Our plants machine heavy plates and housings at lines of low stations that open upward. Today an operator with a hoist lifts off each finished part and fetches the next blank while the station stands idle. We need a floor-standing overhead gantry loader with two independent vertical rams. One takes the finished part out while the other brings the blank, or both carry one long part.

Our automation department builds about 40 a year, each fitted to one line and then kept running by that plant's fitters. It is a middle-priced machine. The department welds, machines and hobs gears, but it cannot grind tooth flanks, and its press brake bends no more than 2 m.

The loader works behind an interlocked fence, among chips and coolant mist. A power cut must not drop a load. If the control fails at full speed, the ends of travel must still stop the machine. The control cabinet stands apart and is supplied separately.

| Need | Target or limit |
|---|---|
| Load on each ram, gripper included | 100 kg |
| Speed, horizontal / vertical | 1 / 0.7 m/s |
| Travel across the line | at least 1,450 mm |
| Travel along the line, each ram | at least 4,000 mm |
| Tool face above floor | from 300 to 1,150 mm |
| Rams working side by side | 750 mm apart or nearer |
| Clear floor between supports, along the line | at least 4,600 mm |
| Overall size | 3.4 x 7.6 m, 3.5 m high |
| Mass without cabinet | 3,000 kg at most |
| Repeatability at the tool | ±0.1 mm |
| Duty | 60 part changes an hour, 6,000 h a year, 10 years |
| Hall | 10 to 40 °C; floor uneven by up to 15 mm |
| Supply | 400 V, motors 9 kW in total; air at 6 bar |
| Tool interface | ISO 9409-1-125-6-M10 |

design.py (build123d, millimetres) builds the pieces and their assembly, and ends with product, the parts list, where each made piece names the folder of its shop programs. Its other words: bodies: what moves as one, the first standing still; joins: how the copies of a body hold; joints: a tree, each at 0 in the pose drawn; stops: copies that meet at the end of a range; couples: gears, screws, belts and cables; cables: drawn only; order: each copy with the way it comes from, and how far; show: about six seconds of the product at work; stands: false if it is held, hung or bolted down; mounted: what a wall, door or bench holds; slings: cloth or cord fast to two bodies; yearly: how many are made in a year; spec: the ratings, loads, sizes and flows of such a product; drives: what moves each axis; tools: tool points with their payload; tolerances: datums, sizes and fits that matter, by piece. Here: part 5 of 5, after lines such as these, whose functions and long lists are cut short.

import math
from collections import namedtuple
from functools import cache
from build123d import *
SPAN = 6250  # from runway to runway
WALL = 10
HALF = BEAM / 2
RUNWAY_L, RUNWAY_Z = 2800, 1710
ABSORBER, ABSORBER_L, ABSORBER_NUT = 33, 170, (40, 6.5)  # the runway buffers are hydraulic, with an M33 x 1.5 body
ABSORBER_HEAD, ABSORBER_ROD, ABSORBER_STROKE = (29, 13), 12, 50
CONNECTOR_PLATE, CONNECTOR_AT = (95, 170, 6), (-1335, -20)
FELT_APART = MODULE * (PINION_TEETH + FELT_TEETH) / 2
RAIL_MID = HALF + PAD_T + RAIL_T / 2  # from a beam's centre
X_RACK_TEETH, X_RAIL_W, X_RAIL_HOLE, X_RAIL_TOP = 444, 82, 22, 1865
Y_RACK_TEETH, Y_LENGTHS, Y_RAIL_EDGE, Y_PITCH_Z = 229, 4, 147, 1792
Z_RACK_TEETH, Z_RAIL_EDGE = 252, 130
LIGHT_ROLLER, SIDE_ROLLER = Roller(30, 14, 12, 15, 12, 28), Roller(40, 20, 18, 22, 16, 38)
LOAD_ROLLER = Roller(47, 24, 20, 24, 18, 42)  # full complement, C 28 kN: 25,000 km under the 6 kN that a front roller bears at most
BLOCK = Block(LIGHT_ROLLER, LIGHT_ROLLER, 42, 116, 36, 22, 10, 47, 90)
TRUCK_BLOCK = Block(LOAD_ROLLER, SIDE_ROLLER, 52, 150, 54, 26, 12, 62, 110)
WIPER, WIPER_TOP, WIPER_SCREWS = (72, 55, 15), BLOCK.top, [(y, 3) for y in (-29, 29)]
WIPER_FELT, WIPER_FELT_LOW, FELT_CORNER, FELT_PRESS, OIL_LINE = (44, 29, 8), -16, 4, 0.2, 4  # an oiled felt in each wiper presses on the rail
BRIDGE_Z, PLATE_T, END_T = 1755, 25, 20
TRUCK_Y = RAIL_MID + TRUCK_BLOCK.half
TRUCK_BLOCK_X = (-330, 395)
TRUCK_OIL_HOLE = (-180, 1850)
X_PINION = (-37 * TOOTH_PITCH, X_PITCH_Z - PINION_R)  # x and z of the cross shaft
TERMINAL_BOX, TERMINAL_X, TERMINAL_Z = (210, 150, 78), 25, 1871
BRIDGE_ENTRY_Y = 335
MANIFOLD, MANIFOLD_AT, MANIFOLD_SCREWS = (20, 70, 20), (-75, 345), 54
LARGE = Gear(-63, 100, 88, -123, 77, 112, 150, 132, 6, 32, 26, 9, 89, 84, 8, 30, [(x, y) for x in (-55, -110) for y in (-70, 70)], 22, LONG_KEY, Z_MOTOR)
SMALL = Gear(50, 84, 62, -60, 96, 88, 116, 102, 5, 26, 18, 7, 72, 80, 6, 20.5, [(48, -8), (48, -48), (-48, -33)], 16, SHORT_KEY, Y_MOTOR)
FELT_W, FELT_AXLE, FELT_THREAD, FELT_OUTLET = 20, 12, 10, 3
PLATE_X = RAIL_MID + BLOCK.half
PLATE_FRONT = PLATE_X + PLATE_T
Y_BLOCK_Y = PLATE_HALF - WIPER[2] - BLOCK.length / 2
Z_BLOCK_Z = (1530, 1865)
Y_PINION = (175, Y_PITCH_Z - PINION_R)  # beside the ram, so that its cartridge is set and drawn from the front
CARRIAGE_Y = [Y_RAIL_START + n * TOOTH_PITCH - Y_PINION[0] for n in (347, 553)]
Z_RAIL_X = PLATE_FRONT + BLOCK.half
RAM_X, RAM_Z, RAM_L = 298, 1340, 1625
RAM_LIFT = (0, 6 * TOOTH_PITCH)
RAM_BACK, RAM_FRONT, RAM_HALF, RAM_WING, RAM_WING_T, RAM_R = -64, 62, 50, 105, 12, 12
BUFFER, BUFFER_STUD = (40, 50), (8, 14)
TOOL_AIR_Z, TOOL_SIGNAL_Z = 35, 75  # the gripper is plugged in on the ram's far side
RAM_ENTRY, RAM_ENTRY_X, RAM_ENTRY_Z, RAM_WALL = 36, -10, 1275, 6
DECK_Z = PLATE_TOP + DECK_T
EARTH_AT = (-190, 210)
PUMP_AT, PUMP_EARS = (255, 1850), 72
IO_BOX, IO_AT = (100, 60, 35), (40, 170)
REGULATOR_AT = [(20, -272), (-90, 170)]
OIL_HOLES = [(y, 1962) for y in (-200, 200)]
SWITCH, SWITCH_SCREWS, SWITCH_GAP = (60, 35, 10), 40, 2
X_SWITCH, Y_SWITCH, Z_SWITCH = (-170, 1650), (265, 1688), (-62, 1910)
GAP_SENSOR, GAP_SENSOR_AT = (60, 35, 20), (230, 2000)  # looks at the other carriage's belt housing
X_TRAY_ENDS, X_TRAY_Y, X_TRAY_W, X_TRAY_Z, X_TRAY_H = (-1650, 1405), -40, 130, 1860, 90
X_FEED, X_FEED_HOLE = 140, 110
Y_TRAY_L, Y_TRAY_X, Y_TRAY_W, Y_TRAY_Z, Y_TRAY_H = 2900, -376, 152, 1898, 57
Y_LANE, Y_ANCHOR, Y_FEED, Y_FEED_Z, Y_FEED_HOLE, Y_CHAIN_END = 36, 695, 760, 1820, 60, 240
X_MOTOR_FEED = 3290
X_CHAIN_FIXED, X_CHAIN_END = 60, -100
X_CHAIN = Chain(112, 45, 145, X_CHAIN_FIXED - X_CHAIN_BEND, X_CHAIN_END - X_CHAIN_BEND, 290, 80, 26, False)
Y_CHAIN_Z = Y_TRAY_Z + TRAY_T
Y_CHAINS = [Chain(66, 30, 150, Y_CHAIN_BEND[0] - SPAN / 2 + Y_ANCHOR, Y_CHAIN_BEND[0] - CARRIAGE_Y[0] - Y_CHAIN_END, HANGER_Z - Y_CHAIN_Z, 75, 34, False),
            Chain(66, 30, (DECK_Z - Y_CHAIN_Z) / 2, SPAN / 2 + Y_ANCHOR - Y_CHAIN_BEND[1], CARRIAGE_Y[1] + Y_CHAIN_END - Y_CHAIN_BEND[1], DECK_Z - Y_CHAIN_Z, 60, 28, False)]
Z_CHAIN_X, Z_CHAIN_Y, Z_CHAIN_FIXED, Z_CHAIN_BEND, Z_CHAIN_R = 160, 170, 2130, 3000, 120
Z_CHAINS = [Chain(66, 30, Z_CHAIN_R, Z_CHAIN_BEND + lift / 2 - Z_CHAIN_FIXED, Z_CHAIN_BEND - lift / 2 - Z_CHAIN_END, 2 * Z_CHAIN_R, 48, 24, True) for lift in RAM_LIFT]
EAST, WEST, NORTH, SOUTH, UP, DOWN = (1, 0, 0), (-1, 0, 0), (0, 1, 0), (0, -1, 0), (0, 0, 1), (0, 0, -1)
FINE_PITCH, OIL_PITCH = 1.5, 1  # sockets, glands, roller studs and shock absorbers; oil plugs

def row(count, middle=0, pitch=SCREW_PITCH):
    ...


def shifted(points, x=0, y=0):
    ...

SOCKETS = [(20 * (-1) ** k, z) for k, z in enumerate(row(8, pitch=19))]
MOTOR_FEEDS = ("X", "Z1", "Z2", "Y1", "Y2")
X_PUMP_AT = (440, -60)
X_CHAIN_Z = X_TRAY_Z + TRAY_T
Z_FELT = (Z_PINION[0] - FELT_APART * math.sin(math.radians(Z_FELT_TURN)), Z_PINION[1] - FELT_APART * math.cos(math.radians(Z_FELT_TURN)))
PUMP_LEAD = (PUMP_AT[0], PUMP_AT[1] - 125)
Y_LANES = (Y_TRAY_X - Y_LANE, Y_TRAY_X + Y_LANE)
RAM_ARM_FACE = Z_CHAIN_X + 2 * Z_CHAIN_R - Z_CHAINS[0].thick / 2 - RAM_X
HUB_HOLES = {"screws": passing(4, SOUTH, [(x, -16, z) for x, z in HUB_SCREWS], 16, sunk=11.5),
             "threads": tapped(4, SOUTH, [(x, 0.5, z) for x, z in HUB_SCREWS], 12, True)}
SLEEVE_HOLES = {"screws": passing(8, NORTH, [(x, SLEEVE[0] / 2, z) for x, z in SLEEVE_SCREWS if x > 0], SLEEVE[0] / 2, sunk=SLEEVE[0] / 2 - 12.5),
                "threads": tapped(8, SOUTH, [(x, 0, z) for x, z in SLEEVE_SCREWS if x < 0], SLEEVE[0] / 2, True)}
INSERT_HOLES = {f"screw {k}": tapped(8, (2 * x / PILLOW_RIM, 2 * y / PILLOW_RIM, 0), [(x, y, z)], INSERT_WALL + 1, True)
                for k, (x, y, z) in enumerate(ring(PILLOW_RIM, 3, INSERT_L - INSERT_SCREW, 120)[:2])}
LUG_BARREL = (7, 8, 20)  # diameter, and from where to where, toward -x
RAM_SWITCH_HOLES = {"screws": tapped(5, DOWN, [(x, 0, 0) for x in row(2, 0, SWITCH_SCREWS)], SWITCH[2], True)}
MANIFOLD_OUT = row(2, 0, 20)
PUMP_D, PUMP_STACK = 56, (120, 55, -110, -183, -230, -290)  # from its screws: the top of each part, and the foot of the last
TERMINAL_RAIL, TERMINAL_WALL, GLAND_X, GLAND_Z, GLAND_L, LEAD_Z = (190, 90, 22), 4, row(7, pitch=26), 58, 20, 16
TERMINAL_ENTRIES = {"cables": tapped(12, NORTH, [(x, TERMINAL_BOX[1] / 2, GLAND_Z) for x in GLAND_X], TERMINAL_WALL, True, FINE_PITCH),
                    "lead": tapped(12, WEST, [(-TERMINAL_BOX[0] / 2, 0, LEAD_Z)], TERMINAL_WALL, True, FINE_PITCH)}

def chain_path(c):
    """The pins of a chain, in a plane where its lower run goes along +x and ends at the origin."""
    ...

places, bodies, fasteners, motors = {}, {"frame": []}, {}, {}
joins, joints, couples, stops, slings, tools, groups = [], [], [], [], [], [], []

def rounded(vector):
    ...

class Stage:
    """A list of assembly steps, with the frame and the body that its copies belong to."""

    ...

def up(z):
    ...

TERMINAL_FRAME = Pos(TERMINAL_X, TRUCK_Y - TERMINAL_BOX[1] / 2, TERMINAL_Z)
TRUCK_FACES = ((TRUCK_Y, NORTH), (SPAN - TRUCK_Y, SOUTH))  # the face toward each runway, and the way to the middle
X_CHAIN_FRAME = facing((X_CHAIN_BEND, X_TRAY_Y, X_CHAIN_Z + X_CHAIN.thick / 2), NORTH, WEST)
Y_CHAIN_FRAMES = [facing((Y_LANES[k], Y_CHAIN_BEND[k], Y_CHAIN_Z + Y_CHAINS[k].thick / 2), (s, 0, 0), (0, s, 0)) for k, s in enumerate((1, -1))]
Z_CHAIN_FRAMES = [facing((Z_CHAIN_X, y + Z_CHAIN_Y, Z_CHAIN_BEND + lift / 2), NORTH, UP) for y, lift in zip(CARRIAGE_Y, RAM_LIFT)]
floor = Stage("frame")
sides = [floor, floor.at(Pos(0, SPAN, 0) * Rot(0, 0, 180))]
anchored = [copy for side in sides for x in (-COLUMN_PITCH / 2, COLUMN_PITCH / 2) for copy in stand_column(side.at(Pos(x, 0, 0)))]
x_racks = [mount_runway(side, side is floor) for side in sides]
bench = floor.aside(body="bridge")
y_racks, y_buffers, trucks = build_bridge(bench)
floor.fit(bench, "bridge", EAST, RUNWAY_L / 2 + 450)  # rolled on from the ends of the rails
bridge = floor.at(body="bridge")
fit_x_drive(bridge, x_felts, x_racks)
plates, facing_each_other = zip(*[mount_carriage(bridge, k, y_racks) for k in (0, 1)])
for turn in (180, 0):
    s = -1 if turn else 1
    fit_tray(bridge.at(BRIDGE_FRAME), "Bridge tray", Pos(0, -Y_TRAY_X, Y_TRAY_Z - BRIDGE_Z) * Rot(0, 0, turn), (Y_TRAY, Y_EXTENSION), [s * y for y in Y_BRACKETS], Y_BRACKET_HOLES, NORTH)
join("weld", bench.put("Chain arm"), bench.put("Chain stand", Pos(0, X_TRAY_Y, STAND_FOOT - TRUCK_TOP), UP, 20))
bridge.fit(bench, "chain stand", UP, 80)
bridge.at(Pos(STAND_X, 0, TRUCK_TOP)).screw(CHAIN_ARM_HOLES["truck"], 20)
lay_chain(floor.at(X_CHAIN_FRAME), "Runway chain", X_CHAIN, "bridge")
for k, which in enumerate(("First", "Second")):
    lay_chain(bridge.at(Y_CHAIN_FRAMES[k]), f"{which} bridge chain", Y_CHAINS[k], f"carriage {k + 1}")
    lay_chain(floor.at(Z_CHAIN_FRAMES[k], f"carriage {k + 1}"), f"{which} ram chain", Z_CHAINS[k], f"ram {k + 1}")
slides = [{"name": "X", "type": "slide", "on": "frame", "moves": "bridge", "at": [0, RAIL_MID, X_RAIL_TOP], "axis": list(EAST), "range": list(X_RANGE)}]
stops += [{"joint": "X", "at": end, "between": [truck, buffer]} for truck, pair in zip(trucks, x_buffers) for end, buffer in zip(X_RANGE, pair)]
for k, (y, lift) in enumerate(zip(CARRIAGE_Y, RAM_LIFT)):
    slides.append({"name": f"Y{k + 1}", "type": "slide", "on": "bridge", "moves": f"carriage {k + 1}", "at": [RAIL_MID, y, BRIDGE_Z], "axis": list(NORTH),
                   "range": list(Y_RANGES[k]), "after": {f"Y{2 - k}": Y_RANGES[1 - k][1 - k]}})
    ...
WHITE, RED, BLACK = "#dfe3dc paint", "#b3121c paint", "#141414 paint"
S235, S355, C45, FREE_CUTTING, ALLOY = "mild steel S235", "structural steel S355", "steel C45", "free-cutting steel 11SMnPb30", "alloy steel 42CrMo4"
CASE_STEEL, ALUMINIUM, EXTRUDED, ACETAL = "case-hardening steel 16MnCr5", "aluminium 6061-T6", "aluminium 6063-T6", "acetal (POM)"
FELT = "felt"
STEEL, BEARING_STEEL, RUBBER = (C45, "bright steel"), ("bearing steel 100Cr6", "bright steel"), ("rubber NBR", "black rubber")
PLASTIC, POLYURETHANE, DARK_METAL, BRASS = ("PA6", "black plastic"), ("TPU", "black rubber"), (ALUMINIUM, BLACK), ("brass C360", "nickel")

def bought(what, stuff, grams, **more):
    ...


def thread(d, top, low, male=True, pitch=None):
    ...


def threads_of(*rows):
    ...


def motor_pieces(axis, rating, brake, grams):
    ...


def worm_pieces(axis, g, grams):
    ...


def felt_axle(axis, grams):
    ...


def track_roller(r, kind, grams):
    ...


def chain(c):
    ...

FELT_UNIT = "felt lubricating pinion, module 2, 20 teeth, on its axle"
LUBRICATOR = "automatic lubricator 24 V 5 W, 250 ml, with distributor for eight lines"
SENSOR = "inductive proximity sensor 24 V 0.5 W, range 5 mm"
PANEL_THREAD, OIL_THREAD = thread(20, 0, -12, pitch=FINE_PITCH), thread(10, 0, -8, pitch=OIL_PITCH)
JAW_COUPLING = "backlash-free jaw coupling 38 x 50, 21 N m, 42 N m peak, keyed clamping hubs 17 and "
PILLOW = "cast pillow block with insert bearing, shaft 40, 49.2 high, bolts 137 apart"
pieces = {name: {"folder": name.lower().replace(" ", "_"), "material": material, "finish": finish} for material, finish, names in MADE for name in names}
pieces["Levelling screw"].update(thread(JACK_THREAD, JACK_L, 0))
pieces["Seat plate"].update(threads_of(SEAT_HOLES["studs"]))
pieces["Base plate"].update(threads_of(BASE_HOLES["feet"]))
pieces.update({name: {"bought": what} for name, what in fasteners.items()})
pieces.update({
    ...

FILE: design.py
    **track_roller(LIGHT_ROLLER, "caged needles", 95), **track_roller(SIDE_ROLLER, "caged needles", 270), **track_roller(LOAD_ROLLER, "two full rows of rollers, C 28 kN", 420),
    **motor_pieces("X", "3 kW, 3000 rpm, 9.6 N m", 16, (4200, 5600, 1700, 150, 2900)),
    **motor_pieces("Y", "1 kW, 3000 rpm, 3.2 N m", 3.2, (800, 850, 300, 60, 560)),
    **motor_pieces("Z", "2 kW, 3000 rpm, 6.4 N m", 16, (3800, 4700, 1500, 150, 2600)),
    **worm_pieces("X", LARGE, (730, 1500)), **worm_pieces("Y", SMALL, (450, 660)), **worm_pieces("Z", LARGE, (730, 1500)),
    "Large coupling": bought(JAW_COUPLING + "22", (ALUMINIUM, "aluminium"), 100, **threads_of(HUB_HOLES["threads"])),
    "Small coupling": bought(JAW_COUPLING + "19", (ALUMINIUM, "aluminium"), 105, **threads_of(HUB_HOLES["threads"])),
    "Inspection plug": bought("rubber blanking plug for a hole of 28", RUBBER, 11),
    "Oil plug": bought("screw plug DIN 906 M10 x 1", (C45, "zinc steel"), 4, **OIL_THREAD),
    "Breather": bought("breather plug M10 x 1, with splash baffle and filter", BRASS, 24, **OIL_THREAD),
    "Flanged pulley": bought("timing pulley HTD 8M, 22 teeth, 20 wide, flanged, bore 25 with keyway", STEEL, 305),
    "Plain pulley": bought("timing pulley HTD 8M, 22 teeth, 20 wide, without flanges, bore 25 with keyway", STEEL, 290),
    "Belt": bought("timing belt round-tooth 8 mm, 20 wide, endless, 960 long, 120 teeth, 1100 N", ("rubber CR", "black rubber"), 92, flexible=True),
    "Felt pinion": bought(FELT_UNIT, (FELT, "grey felt"), 8),
    "X felt axle": felt_axle("X", 55), "Y felt axle": felt_axle("Y", 45), "Z felt axle": felt_axle("Z", 70),
    "Sleeve half": bought("split clamping coupling 72 x 80, bores 25 and 40, eight M8, 250 N m, one half", (C45, "blackened steel"), 840, **threads_of(SLEEVE_HOLES["threads"])),
    "Pillow block": bought(PILLOW, ("cast iron", BLACK), 1720), "Pillow block ring": bought(PILLOW, BEARING_STEEL, 300, **threads_of(*INSERT_HOLES.values())),
    "Runway buffer": bought("hydraulic safety shock absorber M33 x 1.5, stroke 50, 620 J", (C45, "zinc steel"), 750,
                            **thread(ABSORBER, -ABSORBER_HEAD[1] - ABSORBER_STROKE, -ABSORBER_L, pitch=FINE_PITCH)),
    "Buffer nut": bought("locking ring nut M33 x 1.5", (C45, "zinc steel"), 20, **thread(ABSORBER, ABSORBER_NUT[1], 0, False, FINE_PITCH)),
    "Bridge buffer": bought("cellular polyurethane buffer 110 x 45 on a steel base, 400 J, for an M12 screw", POLYURETHANE, 480),
    "Buffer": bought("cellular polyurethane buffer 40 x 50, 100 J in 35 of stroke, stud M8", POLYURETHANE, 60, **thread(BUFFER_STUD[0], 0, -BUFFER_STUD[1])),
    "Large grommet": bought("cable grommet for a hole of 110", RUBBER, 27), "Small grommet": bought("cable grommet for a hole of 60", RUBBER, 14),
    "Ram grommet": bought("cable grommet for a hole of 36", RUBBER, 6),
    "Cable gland": bought("cable gland M12 x 1.5, IP68, with strain relief, for cables of 3.5 to 7", BRASS, 22, **thread(12, 0, -6, pitch=FINE_PITCH)),
    "Runway tray grommet": bought("edge grommet for a slot of 100 x 40", RUBBER, 10),
    "Bridge tray grommet": bought("edge grommet for a slot of 64 x 40", RUBBER, 7),
    **{f"{feed} socket": bought(f"hybrid servo panel socket 630 V 20 A, coding {k + 1}, M20 x 1.5", BRASS, 55, **PANEL_THREAD) for k, feed in enumerate(MOTOR_FEEDS)},
    "Signal socket": bought("keyed M12 panel socket 24 V 6 A, M16 x 1.5", BRASS, 35, **thread(16, 0, -12, pitch=FINE_PITCH)),
    "Air coupling": bought("bulkhead air coupling 10 bar, bore 6, for a hose of 8, M20 x 1.5", BRASS, 62, **PANEL_THREAD),
    "Earth bolt": bought("earth terminal bolt, M20 x 1.5, with M8 stud", BRASS, 58, **PANEL_THREAD),
    "Earth lug": bought("earth cable lug, 6 mm2, M5", ("copper", "copper"), 4),
    "Air manifold": bought("air manifold 10 bar, three push-in ports for hoses of 8", (ALUMINIUM, "aluminium"), 65),
    "Limit switch": bought(SENSOR, PLASTIC, 30), "Ram switch": bought(SENSOR + ", tapped M5", PLASTIC, 30, **threads_of(RAM_SWITCH_HOLES["screws"])),
    "Gap sensor": bought("laser distance sensor 24 V 1.5 W, class 1, range 5 m", PLASTIC, 60),
    "Pump cap": bought(LUBRICATOR, PLASTIC, 120), "Pump reservoir": bought(LUBRICATOR, ("PC", "#b3121c plastic"), 480),
    "Pump drive": bought(LUBRICATOR, PLASTIC, 320), "Pump distributor": bought(LUBRICATOR, (ALUMINIUM, RED), 340), "Pump outlet": bought(LUBRICATOR, PLASTIC, 200),
    "IO box": bought("fieldbus I/O box 24 V 8 W, IP67, eight ports", PLASTIC, 260),
    "Air regulator": bought("air regulator 10 bar with pressure switch 24 V", DARK_METAL, 330),
    "Terminal box": bought("terminal box 210 x 150 x 78, IP65, with fieldbus I/O module 24 V 4 W and earth bar", DARK_METAL, 1900, **threads_of(*TERMINAL_ENTRIES.values())),
    "Runway chain": chain(X_CHAIN), "First bridge chain": chain(Y_CHAINS[0]), "Second bridge chain": chain(Y_CHAINS[1]),
    "First ram chain": chain(Z_CHAINS[0]), "Second ram chain": chain(Z_CHAINS[1])})

# ================================================================ cables
# The cabinet stands apart; everything ends at the connector plate on the near runway.
# Rails: 3 x 400 V, 22 A, from the mains through a main switch, 25 A fuses and two safety contactors to five servo drives, each behind a breaker of its own;
# 24 V, 10 A, for brakes and 24 V, 5 A, for the bus, each with an electronic fuse; air at 6 bar.
# X motor, brake and encoder: drive 1 (7 A, limited to 9.1 A), hybrid cable of 12 (4 x 2.5 mm2, brake pair, encoder pair), socket of coding 1.
# Z1 and Z2 motors, brakes and encoders: drives 2 and 3 (4.5 A, limited to 7.7 A), hybrid cables of 11 (4 x 1.5 mm2 and two pairs), codings 2 and 3.
# Y1 and Y2 motors, brakes and encoders: drives 4 and 5 (2.5 A, limited to 3.6 A), hybrid cables of 9 (4 x 1 mm2 and two pairs), codings 4 and 5.
# Each of these cables runs unbroken from its socket to its motor, which its fourth core earths.
# Each brake has its drive's 24 V, 2 A brake output, and closes when that drops.
# The bus comes in at the M12 socket. X limit switch and the bridge's lubricator: an input and an output of the I/O module in the terminal box.
# Y and Z limit switches, gap sensor, pressure switch, lubricator and tool signals: the I/O box of their carriage, on the same bus.
# While a limit switch is covered, its drive brakes at peak force and allows only 250 mm/s toward that end; the gap sensor does so within 260 of the carriages' buffers.
# Earth, 6 mm2: from the earth bolt to the earth bar of the terminal box, and on to a lug on each deck. The rams carry only 24 V.
# Air: the coupling in the connector plate, the manifold on the bridge, the regulator of each carriage, the coupling on its ram.
# The stop buttons and the fence's door are on the cabinet's two-channel safety relay. They make a stop of category 1: the drives ramp down,
# and after 0.6 s the relay opens the brake outputs and the contactors. A brake stops a moving axis only if the mains fail.
# Oil: each lubricator feeds the felt pinions of its body, and the wipers of X and Y and the upper ones of Z.
# Racks, pinions and belts run open: the robot works behind that fence, which is left out, as are the clips of leads and oil lines
GAUGE = {"X": 12, "Z": 11, "Y": 9, "bus": 7, "earth": 6, "air": 8, "lead": 4, "oil": OIL_LINE}
SHEATH = {"air": "#2b2b2b plastic", "oil": "#2b2b2b plastic", "earth": "#6b7a22 plastic"}
CABLE_GAP = 2  # between cables in a chain
cables = []


def cable(kind, *legs):
    """Each leg is a stage and its points; a point may have its heading as a fourth value."""
    spots = [(stage.body, Vector(stage.point(*p[:3])), stage.way(p[3]) if p[3:] else None) for stage, points in legs for p in points]
    near = [spots[0], *spots, spots[-1]]
    through = [[body, rounded(p), rounded(Vector(way or (p - a[1]).normalized() + (b[1] - p).normalized()).normalized())] for a, (body, p, way), b in zip(near, spots, near[2:])]
    cables.append({"d": GAUGE[kind], "finish": SHEATH.get(kind, "black rubber"), "through": through})


def side_by_side(*kinds):
    """Each kind of cable with its lane, from the middle of the chain."""
    widths = [GAUGE[kind] + CABLE_GAP for kind in kinds]
    return [(kind, sum(widths[:n]) + (widths[n] - sum(widths)) / 2) for n, kind in enumerate(kinds)]


def through_chain(c, frame, fixed, moving, lane):
    pins, start = chain_path(c), (0, 0, lane, EAST)
    bend = [(p.X, p.Y, lane) for p in pins[1:-2] if p.X > 1][1::2]
    upper = [p for p in pins[1:-1] if p.X <= 1 and p.Y > c.radius]
    way = tuple(upper[-1] - upper[0])
    return ((Stage(fixed, frame), [(-c.lower, 0, lane, EAST), start, *bend, (upper[0].X, upper[0].Y, lane, way)]),
            (Stage(moving, frame), [(upper[-2].X, upper[-2].Y, lane, way), (-c.upper, c.rise, lane, WEST)]))

box, manifold = Stage("bridge", TERMINAL_FRAME), Stage("bridge", Pos(*MANIFOLD_AT, BRIDGE_Z + HALF))
OVER_BOX = TERMINAL_Z + TERMINAL_BOX[2] + 32
ENTRY_X = dict(zip(MOTOR_FEEDS, row(5, TERMINAL_X, -15)))
OUTLETS = zip(GLAND_X[2:], row(5, TERMINAL_X, 12))


def out_of_box(x):
    """From the terminals, out through the gland at x."""
    back = TERMINAL_BOX[1] / 2
    return [(x, back - 50, TERMINAL_RAIL[2], UP), (x, back - 10, GLAND_Z, NORTH), (x, back + GLAND_L + 4, GLAND_Z, NORTH)]


def backward(points):
    return [(*p[:3], tuple(-v for v in p[3])) for p in points[::-1]]


def over_box(x, y):
    """From the runway chain's lane at y, down and over the terminal box at x."""
    return [((X_CHAIN_END + 3 * x) / 4, y + 6, X_CHAIN_Z + X_CHAIN.rise - 25), (x, (y + 110) / 2 - 20, OVER_BOX + 45), (x, 130, OVER_BOX, NORTH), (x, TRUCK_Y + GLAND_L + 4, OVER_BOX, NORTH)]


arrivals = {}
for feed, (kind, lane), (x, z) in zip([*MOTOR_FEEDS, None, None, None], side_by_side("X", "Z", "Z", "Y", "Y", "bus", "earth", "air"), shifted(SOCKETS, CONNECTOR_AT[0], CONNECTOR_AT[1] + RUNWAY_Z)):
    y, top = X_TRAY_Y + lane, X_CHAIN_Z + X_CHAIN.thick / 2
    legs = [(floor, [(x, 6 - HALF, z, NORTH), (x + 110, y + 20, z, EAST), (X_FEED - 80, y, z, EAST), (X_FEED + 4, y, RUNWAY_Z + HALF, UP), (X_FEED - 46, y, top, WEST)]),
            *through_chain(X_CHAIN, X_CHAIN_FRAME, "frame", "bridge", lane)]
    if feed:
        arrivals[feed] = legs + [(bridge, over_box(ENTRY_X[feed], y))]
    elif kind == "air":
        cable(kind, *legs, (bridge, [(X_CHAIN_END + 32, 30, top + X_CHAIN.rise - 50), (X_CHAIN_END + 25, 130, 2020), (X_CHAIN_END + 15, 235, 1940)]), (manifold, [(0, -MANIFOLD[1] / 2, MANIFOLD[2] / 2, NORTH)]))
    else:
        gland = GLAND_X[kind == "bus"]
        loop = (OVER_BOX - TERMINAL_Z - GLAND_Z) / 2
        cable(kind, *legs, (bridge, over_box(TERMINAL_X + gland, y)), (box, [(gland, TERMINAL_BOX[1] / 2 + GLAND_L + 4 + loop, GLAND_Z + loop, DOWN), *backward(out_of_box(gland))]))


def along_bridge(x, y, z, feed):
    """Down through the top of the bridge, along its inside, and out through a grommet in its back."""
    return [(x, y, BRIDGE_Z + HALF, DOWN), (x, y + 80, z - 30, NORTH), (x, feed - 120, z - 30, NORTH), (WALL - HALF + 5, feed, z, WEST), (-HALF - 10, feed, z, WEST)]


def from_socket(name, z, feed):
    return [*arrivals[name], (bridge, along_bridge(ENTRY_X[name], BRIDGE_ENTRY_Y, z, feed))]


def from_terminals(z, feed):
    gland, x = next(OUTLETS)
    return [(box, out_of_box(gland)), (bridge, along_bridge(x, BRIDGE_ENTRY_Y - 26, z, feed))]


def from_manifold(k, z, feed):
    start, x, y = manifold.point(0, MANIFOLD_OUT[k], MANIFOLD[2]), TERMINAL_X + (-14, 14)[k], BRIDGE_ENTRY_Y + 38
    return [(bridge, [(*start, UP), ((start[0] + x) / 2, (start[1] + y) / 2, start[2] + 40 + 12 * k), *along_bridge(x, y, z, feed)])]


def to_motor(name, run):
    """The last stretch, straight into the motor's socket."""
    socket, out = Vector(motors[name]["socket"]), Vector(motors[name]["out"])
    return [(*(socket + out * gap), tuple(-out)) for gap in (run, 0)]


cable("X", *from_socket("X", Y_FEED_Z, X_MOTOR_FEED), (bridge, [(-420, X_MOTOR_FEED + 30, Y_FEED_Z, WEST)] + to_motor("X", 30)))
PUMP_X = -HALF - 3 - PUMP_D / 2
PUMP_DRIVE, PUMP_OUTLET = sum(PUMP_STACK[2:4]) / 2, sum(PUMP_STACK[4:]) / 2
PUMP_Y = [SPAN / 2 + X_PUMP_AT[0] + part for part in (PUMP_DRIVE, PUMP_OUTLET)]
PUMP_Z = BRIDGE_Z + X_PUMP_AT[1]
cable("lead", *from_terminals(Y_FEED_Z - 16, X_MOTOR_FEED), (bridge, [(PUMP_X - 5, PUMP_Y[0] - 30, 1770), (PUMP_X, PUMP_Y[0], PUMP_Z + PUMP_D / 2, DOWN)]))
LEAD_X = X_SWITCH[0] + 22
cable("lead", (bridge, [(LEAD_X, TRUCK_Y - 5, X_SWITCH[1] + SWITCH[1] / 2, UP), (LEAD_X, TRUCK_Y - 5, TERMINAL_Z - 10, UP), (LEAD_X + 5, TRUCK_Y - 45, TERMINAL_Z + LEAD_Z)]),
      (box, [(-TERMINAL_BOX[0] / 2 - GLAND_L - 4, 0, LEAD_Z, EAST), (-TERMINAL_RAIL[0] / 2, 0, LEAD_Z, EAST)]))
WIPER_PORT = WIPER_FELT[2] / 2  # from the block's end
for (y, inward), low in zip(TRUCK_FACES, (1615, 1650)):
    s, away = inward[1], (0, -inward[1], 0)
    felt, (hole_x, hole_z), behind, rail_y, port_z = X_PINION[1] - FELT_APART, TRUCK_OIL_HOLE, y - 12 * s, y - TRUCK_BLOCK.half * s, X_RAIL_TOP + WIPER_TOP
    rear, front = [x + end * (TRUCK_BLOCK.length / 2 + WIPER_PORT) for x, end in zip(TRUCK_BLOCK_X, (-1, 1))]
    through_hole = lambda x: [(x + 35, y + 140 * s, 1730), (x + 8, y + 65 * s, hole_z - 12), (x, y + PLATE_T * s, hole_z, away), (x, y, hole_z, away)]
    into_port = lambda x, end: [(x - 20 * end, rail_y, port_z + 42, (end, 0, 0)), (x, rail_y, port_z + 22, DOWN), (x, rail_y, port_z - 10, DOWN)]
    ends = ([(X_PINION[0], y + 55 * s, felt - 6), (X_PINION[0], y + 30 * s, felt, away), (X_PINION[0], y + FELT_THREAD * s, felt, away)],
            through_hole(hole_x - 2.5) + [(hole_x - 25, behind - 8 * s, hole_z + 30), (hole_x - 60, behind - 20 * s, port_z + 30)] + into_port(rear, -1),
            through_hole(hole_x + 2.5) + [(hole_x + 18, behind, hole_z, EAST), (front - 200, behind, hole_z, EAST), (front - 168, behind - 20 * s, port_z + 22)] + into_port(front, 1))
    for n, end in enumerate(ends):
        x, drop = PUMP_X + 6 * (n - 1), 5 * (2 - n)
        cable("oil", (bridge, [(x, PUMP_Y[1], PUMP_Z - PUMP_D / 2, DOWN), (x + 15, PUMP_Y[1] - 45 * s, low - drop, away), (-HALF - 4, PUMP_Y[1] - 300 * s, low - drop, away),
                               (-HALF - 4, PUMP_Y[1] - 500 * s, 1655 - drop, away), (-HALF - 4, y + 260 * s, 1655 - drop, away), *end]))

IO_Z, IO_NEAR, IO_FAR = DECK_Z + 18, IO_AT[1] - IO_BOX[1] / 2, IO_AT[1] + IO_BOX[1] / 2
BACK, FRONT = PLATE_X - 14, PLATE_FRONT + 5  # where leads run, behind and ahead of a carriage's plate
EARTH_END = (EARTH_AT[0] - LUG_BARREL[2], EARTH_AT[1], DECK_Z + LUG_BARREL[0] / 2 + 0.2, EAST)
for k, s in enumerate((1, -1)):
    body, ram, c = f"carriage {k + 1}", f"ram {k + 1}", Y_CHAINS[k]
    carriage, feed, level = Stage(body, Pos(0, CARRIAGE_Y[k], 0)), SPAN / 2 - s * Y_FEED, Y_CHAIN_Z + c.thick / 2
    valve_x, valve_y = REGULATOR_AT[k]
    for kind, lane in side_by_side("Z", "Y", "air", "bus", "earth"):
        x, z = Y_LANES[k] + s * lane, level + c.rise
        if k:  # a half turn over the deck
            turn = [(x + 60 - s * lane, Y_CHAIN_END + 60 - s * lane, z, EAST)]
            back = [(Y_LANES[k] + 120 - s * lane, Y_CHAIN_END, z + 10, SOUTH)]
        else:
            turn, back = [], [(x + 50, 110 + lane, z - 10)]
        ends = {"Z": turn + back + [(-170, -120, IO_Z + 2), (-40, -222, IO_Z + 2, EAST), (110, -222, IO_Z + 10)],
                "Y": turn + back + [(-120, 60, IO_Z + 2, EAST), (20, 50, IO_Z + 20), (66, 15, 2180, UP)],
                "air": turn + [(valve_x, valve_y + 70, IO_Z + 8, SOUTH), (valve_x, valve_y + 20, IO_Z + 8, SOUTH)] if k else
                       back + [(-250, -190, IO_Z), (valve_x - 150, valve_y, IO_Z + 4, EAST), (valve_x - 20, valve_y, IO_Z + 8, EAST)],
                "bus": turn + [(IO_AT[0] - 70, IO_FAR + 80, IO_Z, EAST), (IO_AT[0] - 25, IO_FAR, IO_Z, SOUTH)] if k else
                       [(x + 70, IO_AT[1] - 20, z - 10, EAST), (IO_AT[0] - IO_BOX[0] / 2, IO_AT[1] - 20, IO_Z, EAST)],
                "earth": (turn + [(Y_LANES[k] + 80, Y_CHAIN_END + 5, z - 5, SOUTH)] if k else [(x + 45, EARTH_AT[1] - 15, z - 10, EAST)]) + [EARTH_END]}
        plug = [(Stage(body), to_motor(f"{kind}{k + 1}", 25))] if kind in ("Y", "Z") else []
        height = Y_FEED_Z + s * lane
        first = from_socket(f"{kind}{k + 1}", height, feed) if plug else from_manifold(k, height, feed) if kind == "air" else from_terminals(height, feed)
        cable(kind, *first, (bridge, [(x + Y_TRAY_Z - 22 - height, feed - s * 8, height, WEST), (x, feed - s * 8, Y_TRAY_Z - 22, UP), (x, feed + s * 32, level, (0, s, 0))]),
              *through_chain(c, Y_CHAIN_FRAMES[k], "bridge", body, lane), (carriage, ends[kind]), *plug)
    starts = {"bus": [(IO_AT[0] + IO_BOX[0] / 2, IO_AT[1] + 14, IO_Z, EAST)],
              "air": [(valve_x, valve_y - 20, IO_Z + 8, SOUTH), (valve_x + 40, valve_y - 65, IO_Z + 30, EAST), (95, 120, IO_Z + 15)] if k else
                     [(valve_x + 20, valve_y, IO_Z + 8, EAST), (140, -215, IO_Z + 30), (170, -100, IO_Z + 45, NORTH), (150, 60, IO_Z + 10)]}
    for side, (kind, start) in zip((1, -1), starts.items()):
        entry, down, socket = RAM_ENTRY_Z + 6 * side, 10 * side, TOOL_AIR_Z if kind == "air" else TOOL_SIGNAL_Z
        cable(kind, (carriage, start), *through_chain(Z_CHAINS[k], Z_CHAIN_FRAMES[k], body, ram, 8 * side),
              (Stage(ram, Pos(RAM_X, CARRIAGE_Y[k], RAM_Z + RAM_LIFT[k])),
               [(RAM_ARM_FACE - 18, Z_CHAIN_Y - 25 + 8 * side, entry), (RAM_ENTRY_X + 1, RAM_HALF + 12, entry, SOUTH), (RAM_ENTRY_X, RAM_HALF - RAM_WALL - 3, entry, SOUTH), (-5, down, entry - 70, DOWN),
                (0, down, socket + RAM_HALF - 12 - down, DOWN), (0, RAM_HALF - 12, socket, NORTH)]))
    pump_side, pump_x, outlet_z = PUMP_AT[0] - PUMP_D / 2, PLATE_FRONT + 20, PUMP_AT[1] + PUMP_OUTLET
    switch_top = Y_SWITCH[1] + SWITCH[1] / 2
    leads = [[(BACK + 8, 283, switch_top, UP), (BACK, 255, 1810), (BACK, 165, 1880), (BACK, 112, 2000, UP)] if k else
             [(BACK + 8, -250, switch_top, UP), (BACK - 4, -205, 1820), (BACK - 4, -170, 1900), (BACK - 4, -176, 2090, UP), (160, -140, 2114, NORTH), (145, -40, 2112, NORTH), (120, 50, 2095)],
             [(FRONT, Z_SWITCH[0] + SWITCH[0] / 2, Z_SWITCH[1], NORTH), (FRONT, 40, 1925), (BACK, 70, 1965), (BACK, 62, 2030, UP)],
             [(PLATE_FRONT + 3, *PUMP_LEAD, WEST), (PLATE_X, *PUMP_LEAD, WEST), (BACK, 235, 1745), (BACK, 215, 1805), (BACK, 150, 1880), (BACK, 90, 2030, UP)],
             [(PLATE_X - GAP_SENSOR[2] / 2, GAP_SENSOR_AT[0] - GAP_SENSOR[0] / 2, GAP_SENSOR_AT[1], SOUTH), (BACK - 5, 125, 2020), (BACK - 25, 100, IO_Z - 8)]]
    for n, lead in enumerate(leads[:4 - k]):
        cable("lead", (carriage, lead + [(IO_AT[0] + 36 - 14 * n, IO_NEAR - 14, IO_Z + 6 * (n % 2), NORTH), (IO_AT[0] + 36 - 14 * n, IO_NEAR, IO_Z + 6 * (n % 2), NORTH)]))
    felt_z = Y_PINION[1] - FELT_APART
    cable("oil", (carriage, [(pump_x, pump_side, outlet_z + 20, SOUTH), (pump_x, Y_PINION[0] + 15, 1650, UP), (pump_x - 2, Y_PINION[0], felt_z - 20, UP),
                             (PLATE_FRONT, Y_PINION[0], felt_z, WEST), (PLATE_X + FELT_THREAD, Y_PINION[0], felt_z, WEST)]))
    cable("oil", (carriage, [(pump_x, pump_side, outlet_z + 8, SOUTH), (FRONT, 160, 1622, SOUTH), (FRONT, 85, 1622, SOUTH), (BACK, -10, 1638), (BACK - 4, -110, 1680), (BACK - 2, Z_FELT[0], Z_FELT[1] - 14),
                             (PLATE_X, *Z_FELT, EAST), (PLATE_FRONT - FELT_THREAD, *Z_FELT, EAST)]))
    y_port, z_port, rail_top, rail_low = Y_BLOCK_Y + BLOCK.length / 2 + WIPER_PORT, Z_BLOCK_Z[1] + BLOCK.length / 2 + WIPER_PORT, BRIDGE_Z + Y_RAIL_EDGE + WIPER_TOP, BRIDGE_Z - Y_RAIL_EDGE - WIPER_TOP
    for n, (side, (hole_y, hole_z)) in enumerate(zip((-1, 1), OIL_HOLES)):
        inward, outward = (0, -side, 0), (0, side, 0)
        rise = lambda x: [(x, pump_side, PUMP_AT[1] + PUMP_STACK[3] - 20, SOUTH), (x, pump_side - 12, 1690, UP), (x, pump_side - 12, 1900, UP)]
        cross = lambda z: [(FRONT, 150, z, SOUTH), (FRONT, -150, z, SOUTH)] if side < 0 else []
        cable("oil", (carriage, rise(pump_x + 6 + 10 * n) + cross(hole_z + 6) + [(PLATE_FRONT + 6, hole_y + 8 * (side < 0), hole_z), (PLATE_X, hole_y, hole_z, WEST), (RAIL_MID + 10, side * 250, hole_z),
                                (RAIL_MID, side * y_port, rail_top + 6, DOWN), (RAIL_MID, side * y_port, rail_top - 10, DOWN)]))
        cable("oil", (carriage, rise(pump_x + 11 + 10 * n) + cross(hole_z + 12) + [(Z_RAIL_X - 15, -200, hole_z - 6)] * (side < 0)
                      + [(Z_RAIL_X, side * (Z_RAIL_EDGE + WIPER_TOP + 12), z_port, inward), (Z_RAIL_X, side * (Z_RAIL_EDGE + WIPER_TOP - 10), z_port, inward)]))
        foot = (pump_x, PUMP_AT[0] + 12 * side + 5, PUMP_AT[1] + PUMP_STACK[-1], DOWN)
        under = [(PLATE_X + PLATE_T / 2, foot[1] + 25, foot[2] - 60 + 15 * side, WEST)] + [(BACK, 200, rail_low - 35, outward), (BACK, -240, rail_low - 35, outward)] * (side < 0)
        cable("oil", (carriage, [foot, *under, (RAIL_MID, side * y_port, rail_low - 6, UP), (RAIL_MID, side * y_port, rail_low + 10, UP)]))

# Force at the rack: the motor's torque, times the ratio and the worm's efficiency of 0.8, over the pinion's radius.
# The peaks are the drives' current limits. These and the brakes keep the couplings under 21 N m and the belts under 1100 N.
RATINGS = {"X": (2300, 3000, 1000), "Y": (760, 1100, 1000), "Z": (2000, 3500, 700)}
air_in, *air_outs = [rounded((at * up(6)).position) for at in places["Air coupling"]]
pick, place = {"X": -500, "Y1": -1100, "Y2": -1100}, {"X": 550, "Y1": 1700, "Y2": 1700}

product = {
    "name": "Four-column gantry loader with two rams",
    "yearly": 40,
    "pieces": pieces,
    "bodies": bodies,
    "joins": joins,
    "joints": slides + joints,
    "stops": stops,
    "couples": couples,
    "slings": slings,
    "cables": cables,
    "order": floor.steps,
    "drives": [{"joint": name, "by": motor["by"], **dict(zip(("rated", "peak", "speed"), RATINGS[name[0]])), "brake": True} for name, motor in motors.items()],
    "tools": tools,
    "show": [{"move": pick, "seconds": 1.2}, {"move": {"Z1": -800}, "seconds": 1.2}, {"move": {"Z1": 0, "Z2": -800}, "seconds": 1.2}, {"move": {"Z2": 0}, "seconds": 1.2},
             {"move": place, "seconds": 2.8}, {"move": {"Z1": -600, "Z2": -640}, "seconds": 1}, {"move": {"Z1": 0, "Z2": 0}, "seconds": 1}],
    "stands": False,
    "mounted": anchored,
    "tolerances": {"together": [["Runway pad", "Guide rack"], ["Upper pad", "Bridge rail"], ["Lower pad", "Bridge rail"], ["Upper pad", "Bridge rack"]]},
    "spec": {"grams": 2700000, "volts": 400, "watts": 9000, "flows": [{"of": "air", "bar": 6, "in": air_in, "out": out, "bore": 5} for out in air_outs]},
}
